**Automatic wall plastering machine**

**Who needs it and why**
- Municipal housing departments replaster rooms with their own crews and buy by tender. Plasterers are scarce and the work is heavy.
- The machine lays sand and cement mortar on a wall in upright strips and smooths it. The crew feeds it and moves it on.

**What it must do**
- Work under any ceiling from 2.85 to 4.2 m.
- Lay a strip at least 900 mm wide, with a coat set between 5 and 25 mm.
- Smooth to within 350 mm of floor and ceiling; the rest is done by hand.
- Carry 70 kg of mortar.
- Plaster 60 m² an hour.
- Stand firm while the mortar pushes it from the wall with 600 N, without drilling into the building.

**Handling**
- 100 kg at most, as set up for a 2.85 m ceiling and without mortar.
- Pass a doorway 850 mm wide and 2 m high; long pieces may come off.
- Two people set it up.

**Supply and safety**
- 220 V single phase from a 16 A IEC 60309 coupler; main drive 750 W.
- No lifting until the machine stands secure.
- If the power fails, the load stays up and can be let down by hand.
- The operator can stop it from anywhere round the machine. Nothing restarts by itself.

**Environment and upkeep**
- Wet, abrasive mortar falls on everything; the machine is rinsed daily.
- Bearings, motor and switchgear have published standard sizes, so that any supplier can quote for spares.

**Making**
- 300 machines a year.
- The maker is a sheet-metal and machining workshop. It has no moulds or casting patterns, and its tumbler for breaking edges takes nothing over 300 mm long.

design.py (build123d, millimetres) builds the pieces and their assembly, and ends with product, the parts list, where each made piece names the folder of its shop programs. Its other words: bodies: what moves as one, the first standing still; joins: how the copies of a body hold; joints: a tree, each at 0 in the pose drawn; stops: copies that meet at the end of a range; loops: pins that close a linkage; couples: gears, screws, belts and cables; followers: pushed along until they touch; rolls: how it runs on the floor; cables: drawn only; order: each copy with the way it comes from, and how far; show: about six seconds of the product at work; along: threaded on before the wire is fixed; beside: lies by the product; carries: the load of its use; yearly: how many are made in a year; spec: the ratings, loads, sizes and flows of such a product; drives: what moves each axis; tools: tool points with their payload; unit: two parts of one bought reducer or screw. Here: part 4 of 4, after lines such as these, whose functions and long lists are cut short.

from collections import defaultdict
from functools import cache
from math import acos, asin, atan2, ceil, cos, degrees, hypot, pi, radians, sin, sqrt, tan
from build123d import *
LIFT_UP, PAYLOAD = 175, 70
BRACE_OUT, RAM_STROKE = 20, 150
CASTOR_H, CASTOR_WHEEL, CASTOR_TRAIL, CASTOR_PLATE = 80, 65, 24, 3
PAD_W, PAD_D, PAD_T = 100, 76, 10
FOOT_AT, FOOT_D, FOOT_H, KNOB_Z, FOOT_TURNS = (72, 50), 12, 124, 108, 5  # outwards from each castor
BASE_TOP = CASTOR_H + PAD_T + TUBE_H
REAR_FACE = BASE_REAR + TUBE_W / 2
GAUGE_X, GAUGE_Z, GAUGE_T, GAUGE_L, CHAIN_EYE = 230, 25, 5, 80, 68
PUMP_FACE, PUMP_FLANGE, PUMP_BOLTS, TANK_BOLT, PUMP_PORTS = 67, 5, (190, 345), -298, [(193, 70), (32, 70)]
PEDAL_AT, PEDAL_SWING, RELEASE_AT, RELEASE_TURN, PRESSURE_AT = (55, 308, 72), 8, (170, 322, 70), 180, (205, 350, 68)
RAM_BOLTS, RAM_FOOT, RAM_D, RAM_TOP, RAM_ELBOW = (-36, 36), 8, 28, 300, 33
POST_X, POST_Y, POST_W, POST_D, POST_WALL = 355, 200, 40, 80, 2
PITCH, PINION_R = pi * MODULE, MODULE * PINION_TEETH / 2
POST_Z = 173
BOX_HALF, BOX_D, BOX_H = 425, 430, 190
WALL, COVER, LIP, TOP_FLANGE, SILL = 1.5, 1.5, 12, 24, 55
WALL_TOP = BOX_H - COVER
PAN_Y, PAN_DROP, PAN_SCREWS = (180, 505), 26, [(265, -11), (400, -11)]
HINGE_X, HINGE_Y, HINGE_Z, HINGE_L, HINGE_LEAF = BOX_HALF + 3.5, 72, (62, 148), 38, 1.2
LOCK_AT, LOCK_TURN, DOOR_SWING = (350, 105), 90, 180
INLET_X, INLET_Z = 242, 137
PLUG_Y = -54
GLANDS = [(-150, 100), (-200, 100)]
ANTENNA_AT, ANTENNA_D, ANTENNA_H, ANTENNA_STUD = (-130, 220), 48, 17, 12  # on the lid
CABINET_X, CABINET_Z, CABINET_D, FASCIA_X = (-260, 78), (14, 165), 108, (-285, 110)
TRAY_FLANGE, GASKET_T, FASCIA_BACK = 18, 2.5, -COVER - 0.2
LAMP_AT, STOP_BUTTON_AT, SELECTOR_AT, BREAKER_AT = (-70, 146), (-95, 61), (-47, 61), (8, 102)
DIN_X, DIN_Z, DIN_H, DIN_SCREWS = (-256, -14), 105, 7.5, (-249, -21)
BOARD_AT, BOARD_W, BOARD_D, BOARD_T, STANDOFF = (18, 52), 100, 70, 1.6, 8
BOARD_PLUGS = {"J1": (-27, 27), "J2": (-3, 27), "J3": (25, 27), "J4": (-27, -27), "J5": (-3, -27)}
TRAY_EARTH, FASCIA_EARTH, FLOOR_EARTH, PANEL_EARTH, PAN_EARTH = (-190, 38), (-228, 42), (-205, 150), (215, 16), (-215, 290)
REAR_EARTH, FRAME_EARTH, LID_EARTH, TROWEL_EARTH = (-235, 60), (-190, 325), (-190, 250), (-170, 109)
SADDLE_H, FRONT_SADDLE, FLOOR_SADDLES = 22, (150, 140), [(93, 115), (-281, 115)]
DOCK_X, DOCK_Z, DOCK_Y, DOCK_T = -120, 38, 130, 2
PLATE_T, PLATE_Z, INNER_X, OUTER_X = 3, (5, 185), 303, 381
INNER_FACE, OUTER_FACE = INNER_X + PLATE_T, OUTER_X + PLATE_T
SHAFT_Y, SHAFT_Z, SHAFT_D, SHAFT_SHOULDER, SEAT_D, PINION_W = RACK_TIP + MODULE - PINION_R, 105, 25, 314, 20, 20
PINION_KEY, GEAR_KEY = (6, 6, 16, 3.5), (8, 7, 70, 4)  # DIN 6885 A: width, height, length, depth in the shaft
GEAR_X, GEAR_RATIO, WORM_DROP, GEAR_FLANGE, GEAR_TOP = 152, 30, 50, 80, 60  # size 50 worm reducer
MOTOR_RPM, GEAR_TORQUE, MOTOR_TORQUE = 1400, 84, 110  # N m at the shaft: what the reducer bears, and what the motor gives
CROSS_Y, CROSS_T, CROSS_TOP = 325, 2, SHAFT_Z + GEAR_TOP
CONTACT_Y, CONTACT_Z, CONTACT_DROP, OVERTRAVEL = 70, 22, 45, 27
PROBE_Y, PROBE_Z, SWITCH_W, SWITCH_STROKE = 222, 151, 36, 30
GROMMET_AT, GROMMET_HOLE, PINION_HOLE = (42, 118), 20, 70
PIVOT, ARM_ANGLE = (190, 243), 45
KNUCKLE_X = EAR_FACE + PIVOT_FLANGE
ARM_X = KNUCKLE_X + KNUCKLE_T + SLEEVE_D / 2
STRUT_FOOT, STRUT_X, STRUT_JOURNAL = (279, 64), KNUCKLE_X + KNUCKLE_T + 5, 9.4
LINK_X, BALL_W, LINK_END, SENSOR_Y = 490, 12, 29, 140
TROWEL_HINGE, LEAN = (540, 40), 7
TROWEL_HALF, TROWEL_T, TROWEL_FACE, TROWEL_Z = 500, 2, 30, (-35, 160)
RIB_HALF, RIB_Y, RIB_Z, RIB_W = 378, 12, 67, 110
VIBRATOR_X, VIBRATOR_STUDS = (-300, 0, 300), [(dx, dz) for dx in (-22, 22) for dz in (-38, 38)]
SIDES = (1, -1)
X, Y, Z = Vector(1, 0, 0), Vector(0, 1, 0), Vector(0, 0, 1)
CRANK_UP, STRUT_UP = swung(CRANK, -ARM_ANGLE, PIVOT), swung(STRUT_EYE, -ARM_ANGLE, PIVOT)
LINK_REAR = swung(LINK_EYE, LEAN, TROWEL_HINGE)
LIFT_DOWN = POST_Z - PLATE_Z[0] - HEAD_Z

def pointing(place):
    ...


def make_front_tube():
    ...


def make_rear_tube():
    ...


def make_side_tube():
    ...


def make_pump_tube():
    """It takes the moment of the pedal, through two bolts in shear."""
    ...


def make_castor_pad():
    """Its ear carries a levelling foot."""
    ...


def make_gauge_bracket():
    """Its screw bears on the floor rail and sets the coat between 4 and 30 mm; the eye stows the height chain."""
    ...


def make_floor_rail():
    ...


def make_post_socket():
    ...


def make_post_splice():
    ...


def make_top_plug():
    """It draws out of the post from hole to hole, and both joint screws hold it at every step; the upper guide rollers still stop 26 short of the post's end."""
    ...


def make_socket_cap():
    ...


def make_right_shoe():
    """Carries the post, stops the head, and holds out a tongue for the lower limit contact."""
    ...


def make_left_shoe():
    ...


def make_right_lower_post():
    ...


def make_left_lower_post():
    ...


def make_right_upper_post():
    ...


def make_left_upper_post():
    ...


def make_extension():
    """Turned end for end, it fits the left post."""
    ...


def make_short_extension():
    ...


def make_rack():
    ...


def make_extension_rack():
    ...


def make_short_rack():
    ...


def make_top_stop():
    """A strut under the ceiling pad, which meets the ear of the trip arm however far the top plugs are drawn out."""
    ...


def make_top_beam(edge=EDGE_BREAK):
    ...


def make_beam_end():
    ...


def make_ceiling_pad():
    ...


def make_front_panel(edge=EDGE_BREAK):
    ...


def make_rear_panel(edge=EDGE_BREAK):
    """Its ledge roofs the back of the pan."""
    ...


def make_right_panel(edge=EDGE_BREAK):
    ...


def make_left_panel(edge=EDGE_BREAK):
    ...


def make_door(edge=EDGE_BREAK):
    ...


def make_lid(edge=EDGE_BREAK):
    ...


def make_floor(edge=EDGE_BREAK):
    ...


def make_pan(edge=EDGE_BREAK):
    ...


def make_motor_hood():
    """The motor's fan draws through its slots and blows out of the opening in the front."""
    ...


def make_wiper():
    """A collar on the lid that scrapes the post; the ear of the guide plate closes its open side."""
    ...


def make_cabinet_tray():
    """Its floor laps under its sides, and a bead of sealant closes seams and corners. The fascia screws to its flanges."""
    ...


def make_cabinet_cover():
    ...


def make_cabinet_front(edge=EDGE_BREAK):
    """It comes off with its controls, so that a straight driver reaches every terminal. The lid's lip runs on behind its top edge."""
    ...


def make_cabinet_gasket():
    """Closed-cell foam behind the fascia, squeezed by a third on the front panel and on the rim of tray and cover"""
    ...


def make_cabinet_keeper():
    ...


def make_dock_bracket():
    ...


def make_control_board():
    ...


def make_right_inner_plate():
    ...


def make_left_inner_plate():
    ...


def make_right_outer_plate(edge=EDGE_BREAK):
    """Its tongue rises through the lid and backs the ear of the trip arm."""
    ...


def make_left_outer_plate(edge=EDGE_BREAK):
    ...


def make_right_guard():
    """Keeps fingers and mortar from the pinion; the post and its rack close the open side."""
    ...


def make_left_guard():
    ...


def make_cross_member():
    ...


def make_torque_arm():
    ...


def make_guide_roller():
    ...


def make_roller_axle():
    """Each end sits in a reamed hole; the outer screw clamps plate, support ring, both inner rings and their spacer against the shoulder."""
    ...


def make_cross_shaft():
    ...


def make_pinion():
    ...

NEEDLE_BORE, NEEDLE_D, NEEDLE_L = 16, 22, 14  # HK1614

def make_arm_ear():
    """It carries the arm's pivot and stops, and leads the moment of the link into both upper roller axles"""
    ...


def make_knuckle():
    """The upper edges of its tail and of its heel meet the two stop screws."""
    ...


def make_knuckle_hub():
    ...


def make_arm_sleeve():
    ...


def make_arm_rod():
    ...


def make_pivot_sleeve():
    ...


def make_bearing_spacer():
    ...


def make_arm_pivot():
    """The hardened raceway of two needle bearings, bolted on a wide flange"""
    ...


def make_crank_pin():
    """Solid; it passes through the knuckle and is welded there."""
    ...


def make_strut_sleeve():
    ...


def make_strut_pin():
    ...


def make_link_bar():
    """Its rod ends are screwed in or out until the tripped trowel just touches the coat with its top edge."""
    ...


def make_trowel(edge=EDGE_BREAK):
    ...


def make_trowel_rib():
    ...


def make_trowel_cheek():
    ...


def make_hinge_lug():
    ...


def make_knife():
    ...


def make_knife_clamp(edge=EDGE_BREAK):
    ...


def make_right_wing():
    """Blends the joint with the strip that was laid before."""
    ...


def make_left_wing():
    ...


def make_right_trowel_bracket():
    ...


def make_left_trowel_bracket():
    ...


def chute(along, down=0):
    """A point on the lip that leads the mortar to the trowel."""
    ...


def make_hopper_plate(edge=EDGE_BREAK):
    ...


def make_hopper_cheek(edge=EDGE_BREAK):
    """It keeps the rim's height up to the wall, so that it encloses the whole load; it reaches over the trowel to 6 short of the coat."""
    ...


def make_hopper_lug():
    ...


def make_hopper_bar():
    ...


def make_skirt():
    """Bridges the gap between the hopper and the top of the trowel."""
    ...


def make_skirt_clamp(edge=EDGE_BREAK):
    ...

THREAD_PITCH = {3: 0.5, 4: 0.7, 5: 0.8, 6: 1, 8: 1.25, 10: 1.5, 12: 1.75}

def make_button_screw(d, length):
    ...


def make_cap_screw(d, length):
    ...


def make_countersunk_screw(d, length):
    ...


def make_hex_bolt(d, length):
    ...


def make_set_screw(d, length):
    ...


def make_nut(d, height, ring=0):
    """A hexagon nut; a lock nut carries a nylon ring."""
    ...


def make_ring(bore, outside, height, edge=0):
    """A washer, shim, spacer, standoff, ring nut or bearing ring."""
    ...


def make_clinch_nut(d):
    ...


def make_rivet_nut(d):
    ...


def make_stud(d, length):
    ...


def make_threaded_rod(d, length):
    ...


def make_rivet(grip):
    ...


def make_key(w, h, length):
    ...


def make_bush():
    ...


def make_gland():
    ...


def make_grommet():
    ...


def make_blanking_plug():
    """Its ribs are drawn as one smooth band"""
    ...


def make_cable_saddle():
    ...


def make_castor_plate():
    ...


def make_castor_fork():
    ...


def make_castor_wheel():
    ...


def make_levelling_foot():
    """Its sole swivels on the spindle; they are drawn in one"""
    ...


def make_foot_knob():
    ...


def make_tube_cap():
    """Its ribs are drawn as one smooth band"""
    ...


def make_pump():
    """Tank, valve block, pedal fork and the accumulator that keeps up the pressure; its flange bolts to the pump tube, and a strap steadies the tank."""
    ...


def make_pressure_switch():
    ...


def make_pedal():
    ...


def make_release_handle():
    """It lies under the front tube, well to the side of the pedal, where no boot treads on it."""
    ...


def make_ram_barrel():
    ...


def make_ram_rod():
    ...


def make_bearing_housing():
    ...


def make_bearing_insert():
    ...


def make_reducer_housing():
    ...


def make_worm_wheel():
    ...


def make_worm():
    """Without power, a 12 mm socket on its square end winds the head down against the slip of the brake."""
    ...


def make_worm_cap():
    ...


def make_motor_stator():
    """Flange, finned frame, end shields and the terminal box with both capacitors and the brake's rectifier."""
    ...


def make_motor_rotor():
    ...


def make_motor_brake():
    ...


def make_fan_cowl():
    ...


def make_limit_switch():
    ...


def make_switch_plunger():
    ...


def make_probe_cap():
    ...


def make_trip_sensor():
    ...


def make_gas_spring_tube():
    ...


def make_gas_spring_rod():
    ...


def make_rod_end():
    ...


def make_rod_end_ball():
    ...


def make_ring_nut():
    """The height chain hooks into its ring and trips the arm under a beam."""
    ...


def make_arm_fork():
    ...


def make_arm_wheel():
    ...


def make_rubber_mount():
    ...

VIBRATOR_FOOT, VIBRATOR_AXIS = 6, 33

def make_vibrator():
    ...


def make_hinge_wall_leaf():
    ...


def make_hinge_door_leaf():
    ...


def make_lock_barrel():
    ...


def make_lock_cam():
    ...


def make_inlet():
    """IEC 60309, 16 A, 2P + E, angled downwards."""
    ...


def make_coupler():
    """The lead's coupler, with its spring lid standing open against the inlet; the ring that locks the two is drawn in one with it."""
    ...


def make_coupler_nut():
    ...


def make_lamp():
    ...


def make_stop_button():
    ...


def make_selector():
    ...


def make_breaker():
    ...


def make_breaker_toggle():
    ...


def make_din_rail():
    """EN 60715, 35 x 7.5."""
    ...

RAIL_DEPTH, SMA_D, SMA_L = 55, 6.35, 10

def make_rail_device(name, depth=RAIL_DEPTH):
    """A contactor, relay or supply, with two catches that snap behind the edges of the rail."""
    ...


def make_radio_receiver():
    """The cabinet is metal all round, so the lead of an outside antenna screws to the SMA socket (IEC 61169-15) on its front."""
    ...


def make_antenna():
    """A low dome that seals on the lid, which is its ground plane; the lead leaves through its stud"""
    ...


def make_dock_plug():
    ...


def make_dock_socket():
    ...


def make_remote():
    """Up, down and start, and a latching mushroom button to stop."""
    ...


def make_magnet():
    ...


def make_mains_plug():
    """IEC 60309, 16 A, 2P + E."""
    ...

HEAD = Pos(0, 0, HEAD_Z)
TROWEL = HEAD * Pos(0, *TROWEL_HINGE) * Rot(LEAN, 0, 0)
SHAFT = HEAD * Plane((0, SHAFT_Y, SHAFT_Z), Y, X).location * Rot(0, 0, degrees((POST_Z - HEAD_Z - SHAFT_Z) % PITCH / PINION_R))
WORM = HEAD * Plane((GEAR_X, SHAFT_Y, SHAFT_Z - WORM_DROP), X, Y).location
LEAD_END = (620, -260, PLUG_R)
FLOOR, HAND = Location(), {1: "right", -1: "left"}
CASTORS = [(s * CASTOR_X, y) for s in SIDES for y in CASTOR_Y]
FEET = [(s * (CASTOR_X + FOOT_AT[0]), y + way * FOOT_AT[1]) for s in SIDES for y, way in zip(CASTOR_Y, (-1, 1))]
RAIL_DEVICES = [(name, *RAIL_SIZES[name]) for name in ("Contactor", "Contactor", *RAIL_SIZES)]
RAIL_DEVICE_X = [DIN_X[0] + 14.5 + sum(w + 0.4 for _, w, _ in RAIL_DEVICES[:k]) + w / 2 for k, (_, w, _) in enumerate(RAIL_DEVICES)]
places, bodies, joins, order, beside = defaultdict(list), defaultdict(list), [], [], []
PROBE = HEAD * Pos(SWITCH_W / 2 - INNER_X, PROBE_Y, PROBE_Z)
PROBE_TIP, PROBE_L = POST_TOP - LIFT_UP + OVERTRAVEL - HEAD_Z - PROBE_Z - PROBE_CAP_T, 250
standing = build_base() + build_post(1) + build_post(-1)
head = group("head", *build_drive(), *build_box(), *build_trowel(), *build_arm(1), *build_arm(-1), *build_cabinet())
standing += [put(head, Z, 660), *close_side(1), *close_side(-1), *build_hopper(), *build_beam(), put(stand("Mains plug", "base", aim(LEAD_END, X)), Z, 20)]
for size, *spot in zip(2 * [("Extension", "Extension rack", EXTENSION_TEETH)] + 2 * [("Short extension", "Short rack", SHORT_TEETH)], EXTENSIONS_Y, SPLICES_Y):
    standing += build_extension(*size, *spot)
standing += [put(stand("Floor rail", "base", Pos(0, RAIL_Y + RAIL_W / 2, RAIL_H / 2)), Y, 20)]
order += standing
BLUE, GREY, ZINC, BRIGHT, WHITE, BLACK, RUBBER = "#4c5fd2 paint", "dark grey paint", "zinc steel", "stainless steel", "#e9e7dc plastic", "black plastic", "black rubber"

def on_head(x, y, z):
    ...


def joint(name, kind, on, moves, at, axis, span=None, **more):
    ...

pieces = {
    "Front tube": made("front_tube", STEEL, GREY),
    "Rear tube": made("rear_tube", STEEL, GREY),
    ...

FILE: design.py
joints = [
    joint("brace", "slide", "base", "mast", (POST_X, POST_Y, POST_Z), Z, (-BRACE_OUT, RAM_STROKE - BRACE_OUT)),
    # The lift's range is that under a ceiling of 2.85 m; extensions and drawn-out plugs add their length at the top
    joint("lift", "slide", "mast", "head", on_head(0, POST_Y, SHAFT_Z), Z, (LIFT_DOWN, LIFT_UP)),
    joint("pinions", "hinge", "head", "shaft", SHAFT.position, X),
    joint("motor", "hinge", "head", "rotor", WORM.position, Y),
    # The gas springs push the cranks past centre, so that the arms stay at either stop; the ceiling trips them, and a hand lifts them again
    joint("trip", "hinge", "head", "right arm", on_head(KNUCKLE_X, *PIVOT), X, (0, ARM_ANGLE), holds_by=["Gas spring tube-1", "Gas spring rod-1"]),
    joint("left trip", "hinge", "head", "left arm", on_head(-KNUCKLE_X, *PIVOT), X),
    joint("tilt", "hinge", "head", "trowel", on_head(0, *TROWEL_HINGE), X),
    joint("probe", "slide", "head", "probe", PROBE.position, Z, (-SWITCH_STROKE, 0)),
    joint("pedal", "hinge", "base", "pedal", PEDAL_AT, X, (0, PEDAL_SWING), holds_by=["Pump-1", "Pedal-1"]),
    joint("release", "hinge", "base", "release handle", RELEASE_AT, Y, (0, RELEASE_TURN), holds_by=["Pump-1", "Release handle-1"]),
]
loops = []
for k, (x, y) in enumerate(CASTORS, 1):
    joints += [joint(f"swivel {k}", "hinge", "base", f"fork {k}", (x, y, CASTOR_H), Z), joint(f"wheel {k}", "hinge", f"fork {k}", f"wheel {k}", (x - CASTOR_TRAIL, y, CASTOR_WHEEL / 2), Y)]
# A foot is screwed up to roll, and down to take the load from its castor, at most until its knob meets the pad
FOOT_RANGE = (360 * (CASTOR_H + PAD_T - KNOB_Z) / THREAD_PITCH[FOOT_D], 360 * FOOT_TURNS)
joints += [joint(f"foot {k}", "screw", "base", f"foot {k}", (x, y, CASTOR_H), Z, FOOT_RANGE, pitch=THREAD_PITCH[FOOT_D]) for k, (x, y) in enumerate(FEET, 1)]
joints += [joint(f"roller {k}", "hinge", "head", f"roller {k}", at.position, X) for k, at in enumerate(places["Guide roller"], 1)]
for k, (s, hand) in enumerate(HAND.items()):
    joints += [
        joint(f"{hand} link", "hinge", f"{hand} arm", f"{hand} link", on_head(s * LINK_X, *CRANK_UP), X),  # its rod ends are balls
        joint(f"{hand} arm wheel", "hinge", f"{hand} arm", f"{hand} arm wheel", places["Arm wheel"][k].position, X),
        joint(f"{hand} strut", "hinge", "head", f"{hand} strut", on_head(s * STRUT_X, *STRUT_FOOT), X),
        joint(f"{hand} strut rod", "slide", f"{hand} strut", f"{hand} strut rod", on_head(s * STRUT_X, *STRUT_FOOT), pointing(places["Gas spring rod"][k])),
        joint(f"{hand} contact", "slide", "head", f"{hand} contact", places["Limit switch"][k].position, Z, (0, SWITCH_STROKE)),
        joint(f"{hand} lock", "hinge", f"{hand} door", f"{hand} lock", on_head(s * BOX_HALF, *LOCK_AT), X, (0, LOCK_TURN), holds_by=[f"Lock barrel-{k + 1}", f"Lock cam-{k + 1}"]),
        joint(f"{hand} door", "hinge", "head", f"{hand} door", on_head(s * HINGE_X, HINGE_Y, LOCK_AT[1]), Z * -s, (0, DOOR_SWING), after={f"{hand} lock": LOCK_TURN}),
    ]
    loops += [{"between": [f"{hand} link", "trowel"], "at": on_head(s * LINK_X, *LINK_REAR), "axis": list(X)},
              {"between": [f"{hand} strut rod", f"{hand} arm"], "at": on_head(s * STRUT_X, *STRUT_UP), "axis": list(X)}]


def cable(d, finish, *stops):
    """A cable through (body, point, direction) stops; without a direction it runs smoothly on."""
    points = [p for _, p, _ in stops]
    ways = [way or ((points[k] - points[k - 1]).normalized() + (points[k + 1] - points[k]).normalized()).normalized() for k, (_, _, way) in enumerate(stops)]
    return {"d": d, "finish": finish, "through": [[body, list(p), list(way)] for (body, p, _), way in zip(stops, ways)]}


def via(body, frame, *points):
    turned = Location((0, 0, 0), frame.orientation)
    return [(body, (frame * Pos(*p[:3])).position, p[3:] and (turned * Pos(p[3])).position) for p in points]


def wire(d, finish, *points):
    return cable(d, finish, *via("head", HEAD, *points))


def board_plug(name, way, dx=0):
    return BOARD_AT[0] + BOARD_PLUGS[name][0] + dx, BOARD_AT[1] + BOARD_PLUGS[name][1], CABINET_Z[0] + STANDOFF + BOARD_T, way

def terminal(device, side, dx, y, way):
    """A terminal on the top (1) or the underside (-1) of a device on the rail."""
    return RAIL_DEVICE_X[device] + dx, y, DIN_Z + side * RAIL_DEVICES[device][2] / 2, way


def dock_plug(dx, dz, way):
    return DOCK_X + dx, CABINET_D - 12, DOCK_Z + dz, way


def dock_socket(dx, dz):
    return DOCK_X + dx, DOCK_Y + 14, DOCK_Z + dz, Y


def vibrator_box(k, side, way):
    return VIBRATOR_X[k] + side * 15, RIB_Y - VIBRATOR_AXIS - 4, RIB_Z + 34, way


def grommets(s, dz):
    """Outwards through both guide plates."""
    return [(s * x, GROMMET_AT[0], GROMMET_AT[1] + dz, X * s) for x in (INNER_X - 4, OUTER_FACE + 3)]


def contact_lead(s):
    return *grommets(s, -3.5), (s * 406, 56, 115), (s * (OUTER_FACE + SWITCH_W / 2), CONTACT_Y, CONTACT_Z + 72, -Z)


def floor_saddle(k, dx, dz, way):
    """The saddles hold the cables down, clear of the turning shaft."""
    return FLOOR_SADDLES[k][0] + dx, FLOOR_SADDLES[k][1], WALL + COVER + SADDLE_H + dz, way


def front_saddle(dy, dz, way):
    return FRONT_SADDLE[0], WALL + SADDLE_H + dy, FRONT_SADDLE[1] + dz, way


def stud(x, y, z, way, leaving=False):
    """The tip of an earth stud that stands on the given point."""
    return *(Vector(x, y, z) + way * 12), way if leaving else -way


MAIN, UP, DOWN, OVERLOAD, SUPPLY, RELAY, RECEIVER = range(len(RAIL_DEVICES))
POWER, NEUTRAL, SIGNAL, COIL, EARTH = "brown plastic", "blue plastic", "grey plastic", "red plastic", "green plastic"
BREAKER_X, BREAKER_LOW, BREAKER_TOP, DEVICE_BACK = BREAKER_AT[0], BREAKER_AT[1] - 28, BREAKER_AT[1] + 28, 40 + FASCIA_BACK - WALL

# 220 V, 16 A from the lead (3 x 1.5 mm2): inlet, dock, 10 A breaker with earth-leakage trip, main contactor. Behind it:
#   motor, 5.2 A (22 A starting): up and down contactors, interlocked, overload relay, dock, lead of 7 x 1.5 mm2;
#   brake, 0.15 A: its rectifier hangs on the motor's terminals, and the same contactors break its direct current, so that it closes at once;
#   three vibrators, 0.6 A together: vibrator relay, dock, one lead of 3 x 0.75 mm2 from box to box; the lamp.
# 24 V, 0.63 A from the rail supply, fed from the breaker. Only the radio receiver (0.04 A) hangs on it directly; all else lies behind the stop chain:
#   stop button, overload contact, the receiver's stop relay (open at the handset's stop, or when the link is lost), then by the dock the second contacts
#   of all three limit switches, and the main contactor's own holding contact. The handset's start closes a contact of the receiver across these last four.
#   So nothing restarts when a stop is released, and with start held the head can be backed off a final limit.
#   On the held line: the main contactor's coil, 0.13 A, and the board (J1) with all other coils. A stop thus drops the up and down contactors too,
#   which break the brake's direct current. The controller wakes with its outputs off, and takes a command only after selector and handset were at off.
#   Up coil, 0.13 A: through the receiver's braced contact (J5; the pressure switch holds it above 60 bar), the top switch's first contact (J3) and Q1 (J2).
#   Down coil, 0.13 A: through the first contacts of both lower switches (J3) and Q2. Suppressor diodes of 28 V let both coils drop in 20 ms.
#   Vibrator relay, 0.02 A: Q3. The controller reads braced, top, bottom and the trip sensor (J3), the selector (J4) and the handset's up and down (J5).
# 5 V, 0.02 A from the board's regulator, for its controller; a 0.5 A fuse guards the board and its coils.
# Radio, 433 MHz: 50 ohm coax from the receiver's SMA socket, through the dock's coaxial contact, to the antenna on the lid.
#   The handset is only stowed behind the left door; at work it is in the operator's hand.
# Earth: from the inlet to studs in front panel, tray, fascia, floor, pan, rear panel, cross member, lid and trowel, and a core to every motor.
# Oil, 60 to 70 bar: one hose from the pump to each ram.
# The cores that run together between two devices are drawn as one cable
cables = [
    # The lead is 10 m long; it is drawn as far as the floor, with its plug
    cable(10, "grey rubber", *via("head", HEAD, (INLET_X, PLUG_Y, INLET_Z - 100, -Z), (INLET_X, PLUG_Y, INLET_Z - 175, -Z)),
          *via("base", FLOOR, (330, -150, 22, Vector(0.4, -0.6, -0.7)), (420, -240, 6, Vector(0.9, -0.4, 0)), (*LEAD_END, X))),
    wire(8, RUBBER, (INLET_X, 22, INLET_Z, Y), (212, 52, 141, -X), front_saddle(3, 4, -X), (90, 24, 85, -Z), floor_saddle(0, 0, -4.5, Y), (40, 176, 24, -X), (-58, 184, 40, -X), (*dock_socket(24, 5)[:3], -Y)),
    wire(10, RUBBER, dock_socket(12, -5), (-100, 215, 36), (-50, 272, 52), (GEAR_X - 134, SHAFT_Y + GEAR_FLANGE + 70, SHAFT_Z - WORM_DROP, X)),
    wire(5, SIGNAL, dock_socket(-17, -5), (-160, 195, 36), (-250, 222, 50), (SWITCH_W / 2 - INNER_X, PROBE_Y, PROBE_Z - 72, Z)),
    wire(5, SIGNAL, dock_socket(13, 7), (-62, 192, 49, X), (40, 174, 33, X), floor_saddle(0, -4, 4, -Y), (94, 34, 85, Z), front_saddle(3, -5, X), (215, 42, 116), *contact_lead(1)),
    wire(5, SIGNAL, dock_socket(-24, 6), (-180, 182, 44, -X), (-240, 172, 32), floor_saddle(1, 0, 0, -Y), (-272, 42, 80, Z), *contact_lead(-1)),
    wire(4, SIGNAL, dock_socket(5, 7), (-64, 200, 50, X), (42, 181, 34, X), floor_saddle(0, 3.5, 4.5, -Y), (100, 28, 85, Z), front_saddle(-4, -3, X), (215, 37, 121), *grommets(1, 3.5),
         (408, 66, 126), (ARM_X, 118, 134), (ARM_X, SENSOR_Y, WALL_TOP - 30, Z)),
    cable(7, RUBBER, *via("head", HEAD, dock_socket(-5, -5), (-135, 260, 50), *[(GLANDS[0][0], BOX_D + y, GLANDS[0][1], Y) for y in (-25, 28)], (-132, 494, 86), (-98, 499, 102)),
          *via("trowel", TROWEL, (-58, -25, 104, X), vibrator_box(1, -1, X))),
    cable(7, RUBBER, *via("trowel", TROWEL, (0, RIB_Y - VIBRATOR_AXIS - 4, RIB_Z + 40, Z), (-40, -18, 140, -X), (-150, 0, 130, -X), vibrator_box(0, 1, -X))),
    cable(7, RUBBER, *via("trowel", TROWEL, vibrator_box(1, 1, X), (75, 2, 128, X), (230, 2, 128, X), vibrator_box(2, -1, X))),
    wire(3, EARTH, dock_socket(-26, -6), (-166, 166, 32), (-195, 158, 31), stud(*FLOOR_EARTH, WALL, Z)),
    wire(3, EARTH, dock_plug(-26, 0, -Y), (-166, 78, DOCK_Z), stud(TRAY_EARTH[0], CABINET_D, TRAY_EARTH[1], -Y)),
    wire(3, EARTH, stud(TRAY_EARTH[0], CABINET_D, TRAY_EARTH[1], -Y, True), (-205, 80, 41), (-234, 56, 44), stud(FASCIA_EARTH[0], FASCIA_BACK - WALL, FASCIA_EARTH[1], Y)),
    wire(3, EARTH, (INLET_X - 8, 22, INLET_Z - 14, Y), (231, 40, 100), (220, 26, 45), stud(*PANEL_EARTH, 0, Z)),
    wire(3, EARTH, stud(*FLOOR_EARTH, WALL, Z, True), (-208, 168, 27, Y), (-213, 262, 14), stud(*PAN_EARTH, -PAN_DROP, Z)),
    wire(3, EARTH, stud(*PAN_EARTH, -PAN_DROP, Z, True), (-224, 325, 35), stud(REAR_EARTH[0], BOX_D, REAR_EARTH[1], -Y)),
    wire(3, EARTH, stud(REAR_EARTH[0], BOX_D, REAR_EARTH[1], -Y, True), (-212, 355, 85), stud(*FRAME_EARTH, CROSS_TOP, -Z)),
    wire(3, EARTH, stud(*FRAME_EARTH, CROSS_TOP, -Z, True), (-190, 288, 100, -Y), stud(*LID_EARTH, BOX_H, -Z)),
    cable(5, EARTH, *via("head", HEAD, stud(REAR_EARTH[0], BOX_D, REAR_EARTH[1], -Y, True), (-218, 378, 80), *[(GLANDS[1][0], BOX_D + y, GLANDS[1][1], Y) for y in (-20, 28)], (-212, 484, 112), (-196, 490, 142)),
          *via("trowel", TROWEL, stud(TROWEL_EARTH[0], RIB_Y + TROWEL_T, TROWEL_EARTH[1], -Y))),
    wire(5, POWER, dock_plug(25, 5, -Y), (-75, 68, 43), (-25, 50, 44), (BREAKER_X, 42, BREAKER_LOW, Z)),
    wire(5, POWER, (BREAKER_X, 42, BREAKER_TOP, Z), (-25, 48, 162, -X), (-188, 68, 162, -X), terminal(MAIN, 1, 0, 72, -Z)),
    wire(3, POWER, (BREAKER_X, 25, BREAKER_TOP, Z), (-10, 42, 154), (-48, 72, 162, -X), terminal(SUPPLY, 1, 0, 76, -Z)),
    wire(4, POWER, terminal(MAIN, -1, 8, 70, -Z), (-196, 70, 60), terminal(UP, -1, -8, 70, Z)),
    wire(4, POWER, terminal(UP, -1, 8, 70, -Z), (-151, 70, 60), terminal(DOWN, -1, -8, 70, Z)),
    wire(4, POWER, terminal(UP, 1, 8, 78, Z), (-151, 78, 150), terminal(DOWN, 1, -8, 78, -Z)),
    wire(4, POWER, terminal(DOWN, 1, 6, 78, Z), (-107, 78, 154), terminal(OVERLOAD, 1, 0, 78, -Z)),
    wire(5, POWER, terminal(OVERLOAD, -1, -8, 66, -Z), dock_plug(14, 5, Y)),
    wire(3, POWER, terminal(MAIN, -1, -4, 84, -Z), (-190, 86, 53), (-90, 80, 53), (-62, 76, 52), terminal(RELAY, -1, 0, 74, Z)),
    wire(3, POWER, terminal(RELAY, -1, 0, 92, -Z), (-58, 80, 38), (-90, 72, 31), dock_plug(12, -6, Y)),
    wire(3, POWER, (LAMP_AT[0], DEVICE_BACK, LAMP_AT[1], Y), (-88, 52, 150), (-180, 56, 156), terminal(MAIN, 1, 14, 64, -Z)),
    wire(3, NEUTRAL, (LAMP_AT[0] - 4, DEVICE_BACK, LAMP_AT[1] - 5, Y), (-94, 53, 144), (-186, 52, 150), terminal(MAIN, 1, 7, 64, -Z)),
    # The stop chain, in its order; the two cores to the dock, and start and hold, are one cable each
    wire(3, COIL, terminal(SUPPLY, -1, 0, 66, -Z), (-76, 62, 50), (-92, 54, 54), (STOP_BUTTON_AT[0] + 5, DEVICE_BACK, STOP_BUTTON_AT[1], -Y)),
    wire(3, COIL, (STOP_BUTTON_AT[0] - 4, DEVICE_BACK, STOP_BUTTON_AT[1], Y), (-104, 54, 56), (-96, 72, 57), terminal(OVERLOAD, -1, 2, 78, Z)),
    wire(3, COIL, terminal(OVERLOAD, 1, 8, 66, Z), (-70, 64, 158, X), (-50, 64, 158, X), terminal(RECEIVER, 1, -4, 66, -Z)),
    wire(4, COIL, terminal(RECEIVER, -1, -4, 94, -Z), (-52, 88, 30), (-84, 76, 24), (-108, 78, 26), dock_plug(4, -6, Y)),
    wire(4, COIL, terminal(RECEIVER, -1, -4, 66, -Z), (-56, 58, 44), (-115, 54, 44), (-212, 58, 52), terminal(MAIN, -1, -15, 66, Z)),
    wire(2, COIL, terminal(MAIN, -1, -15, 78, -Z), (-215, 70, 30), (-150, 50, 22, X), (-60, 56, 26), (-24, 72, 44), board_plug("J1", -Z, -1.25)),
    wire(2, COIL, terminal(SUPPLY, -1, 0, 94, -Z), (-48, 98, 44), (-16, 88, 45), board_plug("J1", -Z, 1.25)),
    wire(3, COIL, terminal(SUPPLY, -1, 4, 78, -Z), (-51, 82, 45), terminal(RECEIVER, -1, 2, 86, Z)),
    wire(4, COIL, board_plug("J2", Z), (12, 86, 120), (-28, 92, 163, -X), terminal(RELAY, 1, 0, 92, -Z)),
    wire(3, COIL, terminal(RELAY, 1, 0, 84, Z), (-76, 90, 162, -X), terminal(DOWN, 1, 14, 95, -Z)),
    wire(3, COIL, terminal(DOWN, 1, -8, 95, Z), (-151, 95, 150), terminal(UP, 1, 8, 95, -Z)),
    wire(4, SIGNAL, board_plug("J3", Z), (22, 68, 50), (-45, 60, 36), (-100, 62, 28), dock_plug(-6, -6, Y)),
    wire(3, SIGNAL, board_plug("J4", Z, 2.5), (-14, 36, 54), (-34, 54, 61), (SELECTOR_AT[0], DEVICE_BACK, SELECTOR_AT[1], -Y)),
    wire(2, COIL, board_plug("J4", Z, -2.5), (-20, 40, 42), (-40, 54, 50), (SELECTOR_AT[0] - 4, DEVICE_BACK, SELECTOR_AT[1] - 6, -Y)),
    wire(3, SIGNAL, board_plug("J5", Z), (10, 52, 48), (-22, 72, 46), terminal(RECEIVER, -1, 0, 76, Z)),
    # The antenna's coax, inside the cabinet and from the dock to the lid
    wire(3, BLACK, (RAIL_DEVICE_X[RECEIVER], CABINET_D - COVER - DIN_H - RAIL_DEPTH - SMA_L, DIN_Z, -Y), (-55, 16, 103, -X), (-112, 20, 90), (-130, 48, 58), (-130, 76, 46), dock_plug(-10, 7, Y)),
    wire(3, BLACK, dock_socket(-10, 7), (-130, 205, 62), (-130, 240, 110, Z), (*ANTENNA_AT, BOX_H - ANTENNA_STUD, Z)),
    *[cable(11, RUBBER, *via("base", FLOOR, (x, RELEASE_AT[1] - 10, z, -Y), (x + s * 20, 262, z), (s * 240, 218, 64), (s * 292, 202, 62), (s * (POST_X - RAM_ELBOW), POST_Y, BASE_TOP - 8, Z)))
      for s, (x, z) in zip(SIDES, PUMP_PORTS)],
    # The height chain is stowed between the eyes of the gauge brackets; it is 4 m of links, drawn as one short cord
    cable(5, ZINC, *via("base", FLOOR, (GAUGE_X, REAR_FACE, CHAIN_EYE, Y), (GAUGE_X - 30, REAR_FACE + 24, CHAIN_EYE - 8), (0, REAR_FACE + 20, 35), (30 - GAUGE_X, REAR_FACE + 24, CHAIN_EYE - 8), (-GAUGE_X, REAR_FACE, CHAIN_EYE, -Y))),
]

if __name__ == "__main__":
    assembly = Compound(children=[
        *[at * make_front_tube() for at in places["Front tube"]],  # Front tube
        *[at * make_rear_tube() for at in places["Rear tube"]],  # Rear tube
        *[at * make_side_tube() for at in places["Side tube"]],  # Side tube
        *[at * make_pump_tube() for at in places["Pump tube"]],  # Pump tube
        *[at * make_castor_pad() for at in places["Castor pad"]],  # Castor pad
        *[at * make_gauge_bracket() for at in places["Gauge bracket"]],  # Gauge bracket
        *[at * make_floor_rail() for at in places["Floor rail"]],  # Floor rail
        *[at * make_post_socket() for at in places["Post socket"]],  # Post socket
        *[at * make_post_splice() for at in places["Post splice"]],  # Post splice
        *[at * make_top_plug() for at in places["Top plug"]],  # Top plug
        *[at * make_socket_cap() for at in places["Socket cap"]],  # Socket cap
        *[at * make_top_stop() for at in places["Top stop"]],  # Top stop
        *[at * make_right_shoe() for at in places["Right shoe"]],  # Right shoe
        *[at * make_left_shoe() for at in places["Left shoe"]],  # Left shoe
        *[at * make_right_lower_post() for at in places["Right lower post"]],  # Right lower post
        *[at * make_left_lower_post() for at in places["Left lower post"]],  # Left lower post
        *[at * make_right_upper_post() for at in places["Right upper post"]],  # Right upper post
        *[at * make_left_upper_post() for at in places["Left upper post"]],  # Left upper post
        *[at * make_extension() for at in places["Extension"]],  # Extension
        *[at * make_short_extension() for at in places["Short extension"]],  # Short extension
        *[at * make_top_beam() for at in places["Top beam"]],  # Top beam
        *[at * make_beam_end() for at in places["Beam end"]],  # Beam end
        *[at * make_rack() for at in places["Rack"]],  # Rack
        *[at * make_extension_rack() for at in places["Extension rack"]],  # Extension rack
        *[at * make_short_rack() for at in places["Short rack"]],  # Short rack
        *[at * make_ceiling_pad() for at in places["Ceiling pad"]],  # Ceiling pad
        *[at * make_skirt() for at in places["Skirt"]],  # Skirt
        *[at * make_cabinet_gasket() for at in places["Cabinet gasket"]],  # Cabinet gasket
        *[at * make_front_panel() for at in places["Front panel"]],  # Front panel
        *[at * make_rear_panel() for at in places["Rear panel"]],  # Rear panel
        *[at * make_right_panel() for at in places["Right panel"]],  # Right panel
        *[at * make_left_panel() for at in places["Left panel"]],  # Left panel
        *[at * make_door() for at in places["Door"]],  # Door
        *[at * make_lid() for at in places["Lid"]],  # Lid
        *[at * make_floor() for at in places["Floor"]],  # Floor
        *[at * make_pan() for at in places["Pan"]],  # Pan
        *[at * make_motor_hood() for at in places["Motor hood"]],  # Motor hood
        *[at * make_cabinet_tray() for at in places["Cabinet tray"]],  # Cabinet tray
        *[at * make_cabinet_front() for at in places["Cabinet front"]],  # Cabinet front
        *[at * make_cabinet_cover() for at in places["Cabinet cover"]],  # Cabinet cover
        *[at * make_right_guard() for at in places["Right guard"]],  # Right guard
        *[at * make_left_guard() for at in places["Left guard"]],  # Left guard
        *[at * make_cabinet_keeper() for at in places["Cabinet keeper"]],  # Cabinet keeper
        *[at * make_wiper() for at in places["Wiper"]],  # Wiper
        *[at * make_guide_roller() for at in places["Guide roller"]],  # Guide roller
        *[at * make_dock_bracket() for at in places["Dock bracket"]],  # Dock bracket
        *[at * make_right_inner_plate() for at in places["Right inner plate"]],  # Right inner plate
        *[at * make_left_inner_plate() for at in places["Left inner plate"]],  # Left inner plate
        *[at * make_cross_member() for at in places["Cross member"]],  # Cross member
        *[at * make_torque_arm() for at in places["Torque arm"]],  # Torque arm
        *[at * make_right_trowel_bracket() for at in places["Right trowel bracket"]],  # Right trowel bracket
        *[at * make_left_trowel_bracket() for at in places["Left trowel bracket"]],  # Left trowel bracket
        *[at * make_right_outer_plate() for at in places["Right outer plate"]],  # Right outer plate
        *[at * make_left_outer_plate() for at in places["Left outer plate"]],  # Left outer plate
        *[at * make_arm_ear() for at in places["Arm ear"]],  # Arm ear
        *[at * make_arm_pivot() for at in places["Arm pivot"]],  # Arm pivot
        *[at * make_crank_pin() for at in places["Crank pin"]],  # Crank pin
        *[at * make_arm_rod() for at in places["Arm rod"]],  # Arm rod
        *[at * make_control_board() for at in places["Control board"]],  # Control board
        *[at * make_roller_axle() for at in places["Roller axle"]],  # Roller axle
        *[at * make_bearing_spacer() for at in places["Bearing spacer"]],  # Bearing spacer
        *[at * make_pivot_sleeve() for at in places["Pivot sleeve"]],  # Pivot sleeve
        *[at * make_strut_pin() for at in places["Strut pin"]],  # Strut pin
        *[at * make_strut_sleeve() for at in places["Strut sleeve"]],  # Strut sleeve
        *[at * make_link_bar() for at in places["Link bar"]],  # Link bar
        *[at * make_cross_shaft() for at in places["Cross shaft"]],  # Cross shaft
        *[at * make_pinion() for at in places["Pinion"]],  # Pinion
        *[at * make_knuckle() for at in places["Knuckle"]],  # Knuckle
        *[at * make_knuckle_hub() for at in places["Knuckle hub"]],  # Knuckle hub
        *[at * make_arm_sleeve() for at in places["Arm sleeve"]],  # Arm sleeve
        *[at * make_trowel() for at in places["Trowel"]],  # Trowel
        *[at * make_trowel_rib() for at in places["Trowel rib"]],  # Trowel rib
        *[at * make_trowel_cheek() for at in places["Trowel cheek"]],  # Trowel cheek
        *[at * make_hinge_lug() for at in places["Hinge lug"]],  # Hinge lug
        *[at * make_knife_clamp() for at in places["Knife clamp"]],  # Knife clamp
        *[at * make_right_wing() for at in places["Right wing"]],  # Right wing
        *[at * make_left_wing() for at in places["Left wing"]],  # Left wing
        *[at * make_hopper_plate() for at in places["Hopper plate"]],  # Hopper plate
        *[at * make_hopper_cheek() for at in places["Hopper cheek"]],  # Hopper cheek
        *[at * make_hopper_lug() for at in places["Hopper lug"]],  # Hopper lug
        *[at * make_hopper_bar() for at in places["Hopper bar"]],  # Hopper bar
        *[at * make_skirt_clamp() for at in places["Skirt clamp"]],  # Skirt clamp
        *[at * make_knife() for at in places["Knife"]],  # Knife
        *[at * make_button_screw(3, 6) for at in places["Button screw M3x6"]],  # Button screw M3x6
        *[at * make_button_screw(4, 8) for at in places["Button screw M4x8"]],  # Button screw M4x8
        *[at * make_button_screw(4, 10) for at in places["Button screw M4x10"]],  # Button screw M4x10
        *[at * make_button_screw(4, 12) for at in places["Button screw M4x12"]],  # Button screw M4x12
        *[at * make_button_screw(4, 25) for at in places["Button screw M4x25"]],  # Button screw M4x25
        *[at * make_button_screw(5, 8) for at in places["Button screw M5x8"]],  # Button screw M5x8
        *[at * make_button_screw(5, 12) for at in places["Button screw M5x12"]],  # Button screw M5x12
        *[at * make_button_screw(5, 14) for at in places["Button screw M5x14"]],  # Button screw M5x14
        *[at * make_button_screw(6, 16) for at in places["Button screw M6x16"]],  # Button screw M6x16
        *[at * make_button_screw(6, 20) for at in places["Button screw M6x20"]],  # Button screw M6x20
        *[at * make_button_screw(6, 40) for at in places["Button screw M6x40"]],  # Button screw M6x40
        *[at * make_button_screw(8, 16) for at in places["Button screw M8x16"]],  # Button screw M8x16
        *[at * make_button_screw(8, 20) for at in places["Button screw M8x20"]],  # Button screw M8x20
        *[at * make_button_screw(8, 30) for at in places["Button screw M8x30"]],  # Button screw M8x30
        *[at * make_button_screw(8, 35) for at in places["Button screw M8x35"]],  # Button screw M8x35
        *[at * make_cap_screw(4, 40) for at in places["Cap screw M4x40"]],  # Cap screw M4x40
        *[at * make_cap_screw(6, 8) for at in places["Cap screw M6x8"]],  # Cap screw M6x8
        *[at * make_cap_screw(8, 25) for at in places["Cap screw M8x25"]],  # Cap screw M8x25
        *[at * make_countersunk_screw(5, 20) for at in places["Countersunk screw M5x20"]],  # Countersunk screw M5x20
        *[at * make_countersunk_screw(6, 16) for at in places["Countersunk screw M6x16"]],  # Countersunk screw M6x16
        *[at * make_hex_bolt(6, 16) for at in places["Hex bolt M6x16"]],  # Hex bolt M6x16
        *[at * make_hex_bolt(6, 60) for at in places["Hex bolt M6x60"]],  # Hex bolt M6x60
        *[at * make_hex_bolt(8, 12) for at in places["Hex bolt M8x12"]],  # Hex bolt M8x12
        *[at * make_hex_bolt(8, 16) for at in places["Hex bolt M8x16"]],  # Hex bolt M8x16
        *[at * make_hex_bolt(8, 20) for at in places["Hex bolt M8x20"]],  # Hex bolt M8x20
        *[at * make_hex_bolt(8, 35) for at in places["Hex bolt M8x35"]],  # Hex bolt M8x35
        *[at * make_hex_bolt(10, 55) for at in places["Hex bolt M10x55"]],  # Hex bolt M10x55
        *[at * make_hex_bolt(10, GAUGE_L) for at in places["Hex bolt M10x80"]],  # Hex bolt M10x80
        *[at * make_hex_bolt(12, 35) for at in places["Hex bolt M12x35"]],  # Hex bolt M12x35
        *[at * make_set_screw(6, 5) for at in places["Set screw M6x5"]],  # Set screw M6x5
        *[at * make_set_screw(8, 12) for at in places["Set screw M8x12"]],  # Set screw M8x12
        *[at * make_stud(5, 12) for at in places["Stud M5x12"]],  # Stud M5x12
        *[at * make_stud(6, 16) for at in places["Stud M6x16"]],  # Stud M6x16
        *[at * make_nut(4, 3.2, 1.8) for at in places["Lock nut M4"]],  # Lock nut M4
        *[at * make_nut(5, 4.7, 1.5) for at in places["Lock nut M5"]],  # Lock nut M5
        *[at * make_nut(6, 5.2, 1.8) for at in places["Lock nut M6"]],  # Lock nut M6
        *[at * make_nut(8, 6.8, 2.4) for at in places["Lock nut M8"]],  # Lock nut M8
        *[at * make_nut(10, 8.4, 3) for at in places["Lock nut M10"]],  # Lock nut M10
        *[at * make_nut(12, 10.8, 3.6) for at in places["Lock nut M12"]],  # Lock nut M12
        *[at * make_nut(8, 6.8) for at in places["Nut M8"]],  # Nut M8
        *[at * make_nut(10, 8.4) for at in places["Nut M10"]],  # Nut M10
        *[at * make_nut(6, 3) for at in places["Thin nut M6"]],  # Thin nut M6
        *[at * make_nut(8, 4) for at in places["Thin nut M8"]],  # Thin nut M8
        *[at * make_clinch_nut(4) for at in places["Clinch nut M4"]],  # Clinch nut M4
        *[at * make_clinch_nut(5) for at in places["Clinch nut M5"]],  # Clinch nut M5
        *[at * make_ring(13, 24, 2.5) for at in places["Washer M12"]],  # Washer M12
        *[at * make_ring(3, 4.2, STANDOFF) for at in places["Standoff M3x8"]],  # Standoff M3x8
        *[at * make_threaded_rod(6, PROBE_L) for at in places["Probe rod"]],  # Probe rod
        *[at * make_rivet(WALL + HINGE_LEAF) for at in places["Rivet"]],  # Rivet
        *[at * make_magnet() for at in places["Magnet"]],  # Magnet
        *[at * make_gland() for at in places["Cable gland"]],  # Cable gland
        *[at * make_ring(12, 17.1, 8, 0.3) for at in places["Bearing inner ring"]],  # Bearing inner ring
        *[at * make_ring(17.2, 28, 8, 0.3) for at in places["Bearing outer ring"]],  # Bearing outer ring
        *[at * make_ring(6.4, 18, 1.6) for at in places["Wide washer M6"]],  # Wide washer M6
        *[at * make_ring(8.4, 24, 2) for at in places["Wide washer M8"]],  # Wide washer M8
        *[at * make_ring(10.5, 30, 2.5) for at in places["Wide washer M10"]],  # Wide washer M10
        *[at * make_ring(12.1, 17, 2) for at in places["Axle shim"]],  # Axle shim
        *[at * make_key(*GEAR_KEY[:3]) for at in places["Key 8x7x70"]],  # Key 8x7x70
        *[at * make_key(*PINION_KEY[:3]) for at in places["Key 6x6x16"]],  # Key 6x6x16
        *[at * make_bush() for at in places["Bush"]],  # Bush
        *[at * make_ring(NEEDLE_BORE + 0.03, NEEDLE_D + 0.04, NEEDLE_L, 0.5) for at in places["Needle bearing"]],  # Needle bearing
        *[at * make_ring(16, 22, 5) for at in places["Gland nut"]],  # Gland nut
        *[at * make_ring(22, 29, 6) for at in places["Ring nut M22"]],  # Ring nut M22
        *[at * make_ring(12, 17, 4) for at in places["Sensor nut"]],  # Sensor nut
        *[at * make_ring(16, 24, 6) for at in places["Lock bezel"]],  # Lock bezel
        *[at * make_rivet_nut(5) for at in places["Rivet nut M5"]],  # Rivet nut M5
        *[at * make_rivet_nut(8) for at in places["Rivet nut M8"]],  # Rivet nut M8
        *[at * make_blanking_plug() for at in places["Blanking plug"]],  # Blanking plug
        *[at * make_cable_saddle() for at in places["Cable saddle"]],  # Cable saddle
        *[at * make_grommet() for at in places["Grommet"]],  # Grommet
        *[at * make_worm_cap() for at in places["Worm cap"]],  # Worm cap
        *[at * make_tube_cap() for at in places["Tube cap"]],  # Tube cap
        *[at * make_castor_plate() for at in places["Castor plate"]],  # Castor plate
        *[at * make_castor_fork() for at in places["Castor fork"]],  # Castor fork
        *[at * make_castor_wheel() for at in places["Castor wheel"]],  # Castor wheel
        *[at * make_levelling_foot() for at in places["Levelling foot"]],  # Levelling foot
        *[at * make_foot_knob() for at in places["Foot knob"]],  # Foot knob
        *[at * make_pump() for at in places["Pump"]],  # Pump
        *[at * make_pedal() for at in places["Pedal"]],  # Pedal
        *[at * make_release_handle() for at in places["Release handle"]],  # Release handle
        *[at * make_pressure_switch() for at in places["Pressure switch"]],  # Pressure switch
        *[at * make_ram_barrel() for at in places["Ram barrel"]],  # Ram barrel
        *[at * make_ram_rod() for at in places["Ram rod"]],  # Ram rod
        *[at * make_bearing_housing() for at in places["Bearing housing"]],  # Bearing housing
        *[at * make_bearing_insert() for at in places["Bearing insert"]],  # Bearing insert
        *[at * make_reducer_housing() for at in places["Reducer housing"]],  # Reducer housing
        *[at * make_worm_wheel() for at in places["Worm wheel"]],  # Worm wheel
        *[at * make_worm() for at in places["Worm"]],  # Worm
        *[at * make_motor_stator() for at in places["Motor stator"]],  # Motor stator
        *[at * make_motor_rotor() for at in places["Motor rotor"]],  # Motor rotor
        *[at * make_motor_brake() for at in places["Motor brake"]],  # Motor brake
        *[at * make_fan_cowl() for at in places["Fan cowl"]],  # Fan cowl
        *[at * make_limit_switch() for at in places["Limit switch"]],  # Limit switch
        *[at * make_switch_plunger() for at in places["Switch plunger"]],  # Switch plunger
        *[at * make_probe_cap() for at in places["Probe cap"]],  # Probe cap
        *[at * make_trip_sensor() for at in places["Trip sensor"]],  # Trip sensor
        *[at * make_gas_spring_tube() for at in places["Gas spring tube"]],  # Gas spring tube
        *[at * make_gas_spring_rod() for at in places["Gas spring rod"]],  # Gas spring rod
        *[at * make_rod_end() for at in places["Rod end"]],  # Rod end
        *[at * make_rod_end_ball() for at in places["Rod end ball"]],  # Rod end ball
        *[at * make_ring_nut() for at in places["Ring nut"]],  # Ring nut
        *[at * make_arm_fork() for at in places["Arm fork"]],  # Arm fork
        *[at * make_arm_wheel() for at in places["Arm wheel"]],  # Arm wheel
        *[at * make_rubber_mount() for at in places["Rubber mount"]],  # Rubber mount
        *[at * make_vibrator() for at in places["Vibrator"]],  # Vibrator
        *[at * make_hinge_wall_leaf() for at in places["Hinge wall leaf"]],  # Hinge wall leaf
        *[at * make_hinge_door_leaf() for at in places["Hinge door leaf"]],  # Hinge door leaf
        *[at * make_lock_barrel() for at in places["Lock barrel"]],  # Lock barrel
        *[at * make_lock_cam() for at in places["Lock cam"]],  # Lock cam
        *[at * make_inlet() for at in places["Inlet"]],  # Inlet
        *[at * make_coupler() for at in places["Coupler"]],  # Coupler
        *[at * make_coupler_nut() for at in places["Coupler nut"]],  # Coupler nut
        *[at * make_lamp() for at in places["Lamp"]],  # Lamp
        *[at * make_stop_button() for at in places["Stop button"]],  # Stop button
        *[at * make_selector() for at in places["Selector"]],  # Selector
        *[at * make_breaker() for at in places["Breaker"]],  # Breaker
        *[at * make_breaker_toggle() for at in places["Breaker toggle"]],  # Breaker toggle
        *[at * make_din_rail() for at in places["DIN rail"]],  # DIN rail
        *[at * make_rail_device("Contactor") for at in places["Contactor"]],  # Contactor
        *[at * make_rail_device("Overload relay") for at in places["Overload relay"]],  # Overload relay
        *[at * make_rail_device("Power supply") for at in places["Power supply"]],  # Power supply
        *[at * make_rail_device("Vibrator relay") for at in places["Vibrator relay"]],  # Vibrator relay
        *[at * make_radio_receiver() for at in places["Radio receiver"]],  # Radio receiver
        *[at * make_antenna() for at in places["Antenna"]],  # Antenna
        *[at * make_dock_plug() for at in places["Dock plug"]],  # Dock plug
        *[at * make_dock_socket() for at in places["Dock socket"]],  # Dock socket
        *[at * make_remote() for at in places["Remote"]],  # Remote
        *[at * make_mains_plug() for at in places["Mains plug"]],  # Mains plug
    ])

product = {
    "name": "Automatic wall plastering machine",
    "yearly": 300,
    "pieces": pieces,
    "bodies": bodies,
    "joins": joins,
    "joints": joints,
    "loops": loops,
    "stops": [
        {"joint": "lift", "at": LIFT_UP, "between": ["Arm ear-1", "Top stop-1"]},
        {"joint": "lift", "at": LIFT_DOWN, "between": ["Right outer plate-1", "Right shoe-1"]},
        {"joint": "trip", "at": 0, "between": ["Knuckle-1", "Cap screw M6x8-1"]},
        {"joint": "trip", "at": ARM_ANGLE, "between": ["Knuckle-1", "Cap screw M6x8-2"]},
    ],

    "couples": [
        {"follows": "pinions", "drive": "lift", "ratio": -degrees(1 / PINION_R), "between": ["Pinion-1", "Rack-3"]},
        {"follows": "motor", "drive": "pinions", "ratio": GEAR_RATIO, "between": ["Worm-1", "Worm wheel-1"], "unit": True},
    ],
    "followers": [
        {"joint": "probe", "between": ["Probe cap-1", "Top beam-1"], "toward": 1},
        {"joint": "right contact", "between": ["Hex bolt M6x60-1", "Right shoe-1"], "toward": -1},
        {"joint": "left contact", "between": ["Hex bolt M6x60-2", "Left shoe-1"], "toward": -1},
    ],
    "drives": [
        {"joint": "lift", "by": ["Motor stator-1", "Motor rotor-1"], "rated": GEAR_TORQUE * 1000 / PINION_R, "peak": round(MOTOR_TORQUE * 1000 / PINION_R), "speed": round(MOTOR_RPM / GEAR_RATIO / 60 * 2 * pi * PINION_R), "brake": True},
        # The brace is pumped by foot, and the pump's check valve is its brake
        {"joint": "brace", "by": ["Ram barrel-1", "Ram rod-1"], "rated": 4500, "peak": 5300, "speed": 5, "brake": True},
    ],
    "tools": [{"on": "Hopper plate-1", "at": on_head(0, *chute(20, -60)), "payload_kg": PAYLOAD}],
    # It is rolled with the head down; the pressure switch lets the head climb only above 60 bar, which rams at their end stop reach too
    "rolls": {"along": [1, 0, 0], "wheels": [[f"wheel {k}", f"Castor wheel-{k}"] for k in range(1, 5)]},
    "beside": ["Floor rail-1", *beside],
    "cables": cables,
    "order": order,
    "show": [
        {"move": {"lift": LIFT_UP, "trip": ARM_ANGLE}, "seconds": 1},
        {"move": {"lift": LIFT_DOWN}, "seconds": 2},
        {"move": {"release": RELEASE_TURN, "brace": -BRACE_OUT, "trip": 0, **{f"foot {k}": 720 for k in range(1, 5)}}, "seconds": 0.5},
        {"move": {"release": 0, "roll": 300}, "seconds": 0.7},
        {"move": {f"foot {k}": 0 for k in range(1, 5)}, "seconds": 0.3},
        {"move": {"pedal": PEDAL_SWING, "brace": -BRACE_OUT / 2}, "seconds": 0.2},
        {"move": {"pedal": 0}, "seconds": 0.2},
        {"move": {"pedal": PEDAL_SWING, "brace": 0}, "seconds": 0.2},
        {"move": {"pedal": 0, "lift": 0}, "seconds": 2},
    ],
    "carries": [{"on": ["Hopper plate-1"], "newtons": round(PAYLOAD * 9.81)}],
    "spec": {"grams": 100000, "size": [None, None, 2850], "volts": 220, "watts": 750,
             "work": [{"drive": "lift", "by": "motor", "out": "lift", "travel": LIFT_UP - LIFT_DOWN, "newtons": round(PAYLOAD * 9.81), "rated": GEAR_TORQUE * 1000 / PINION_R}]},
}
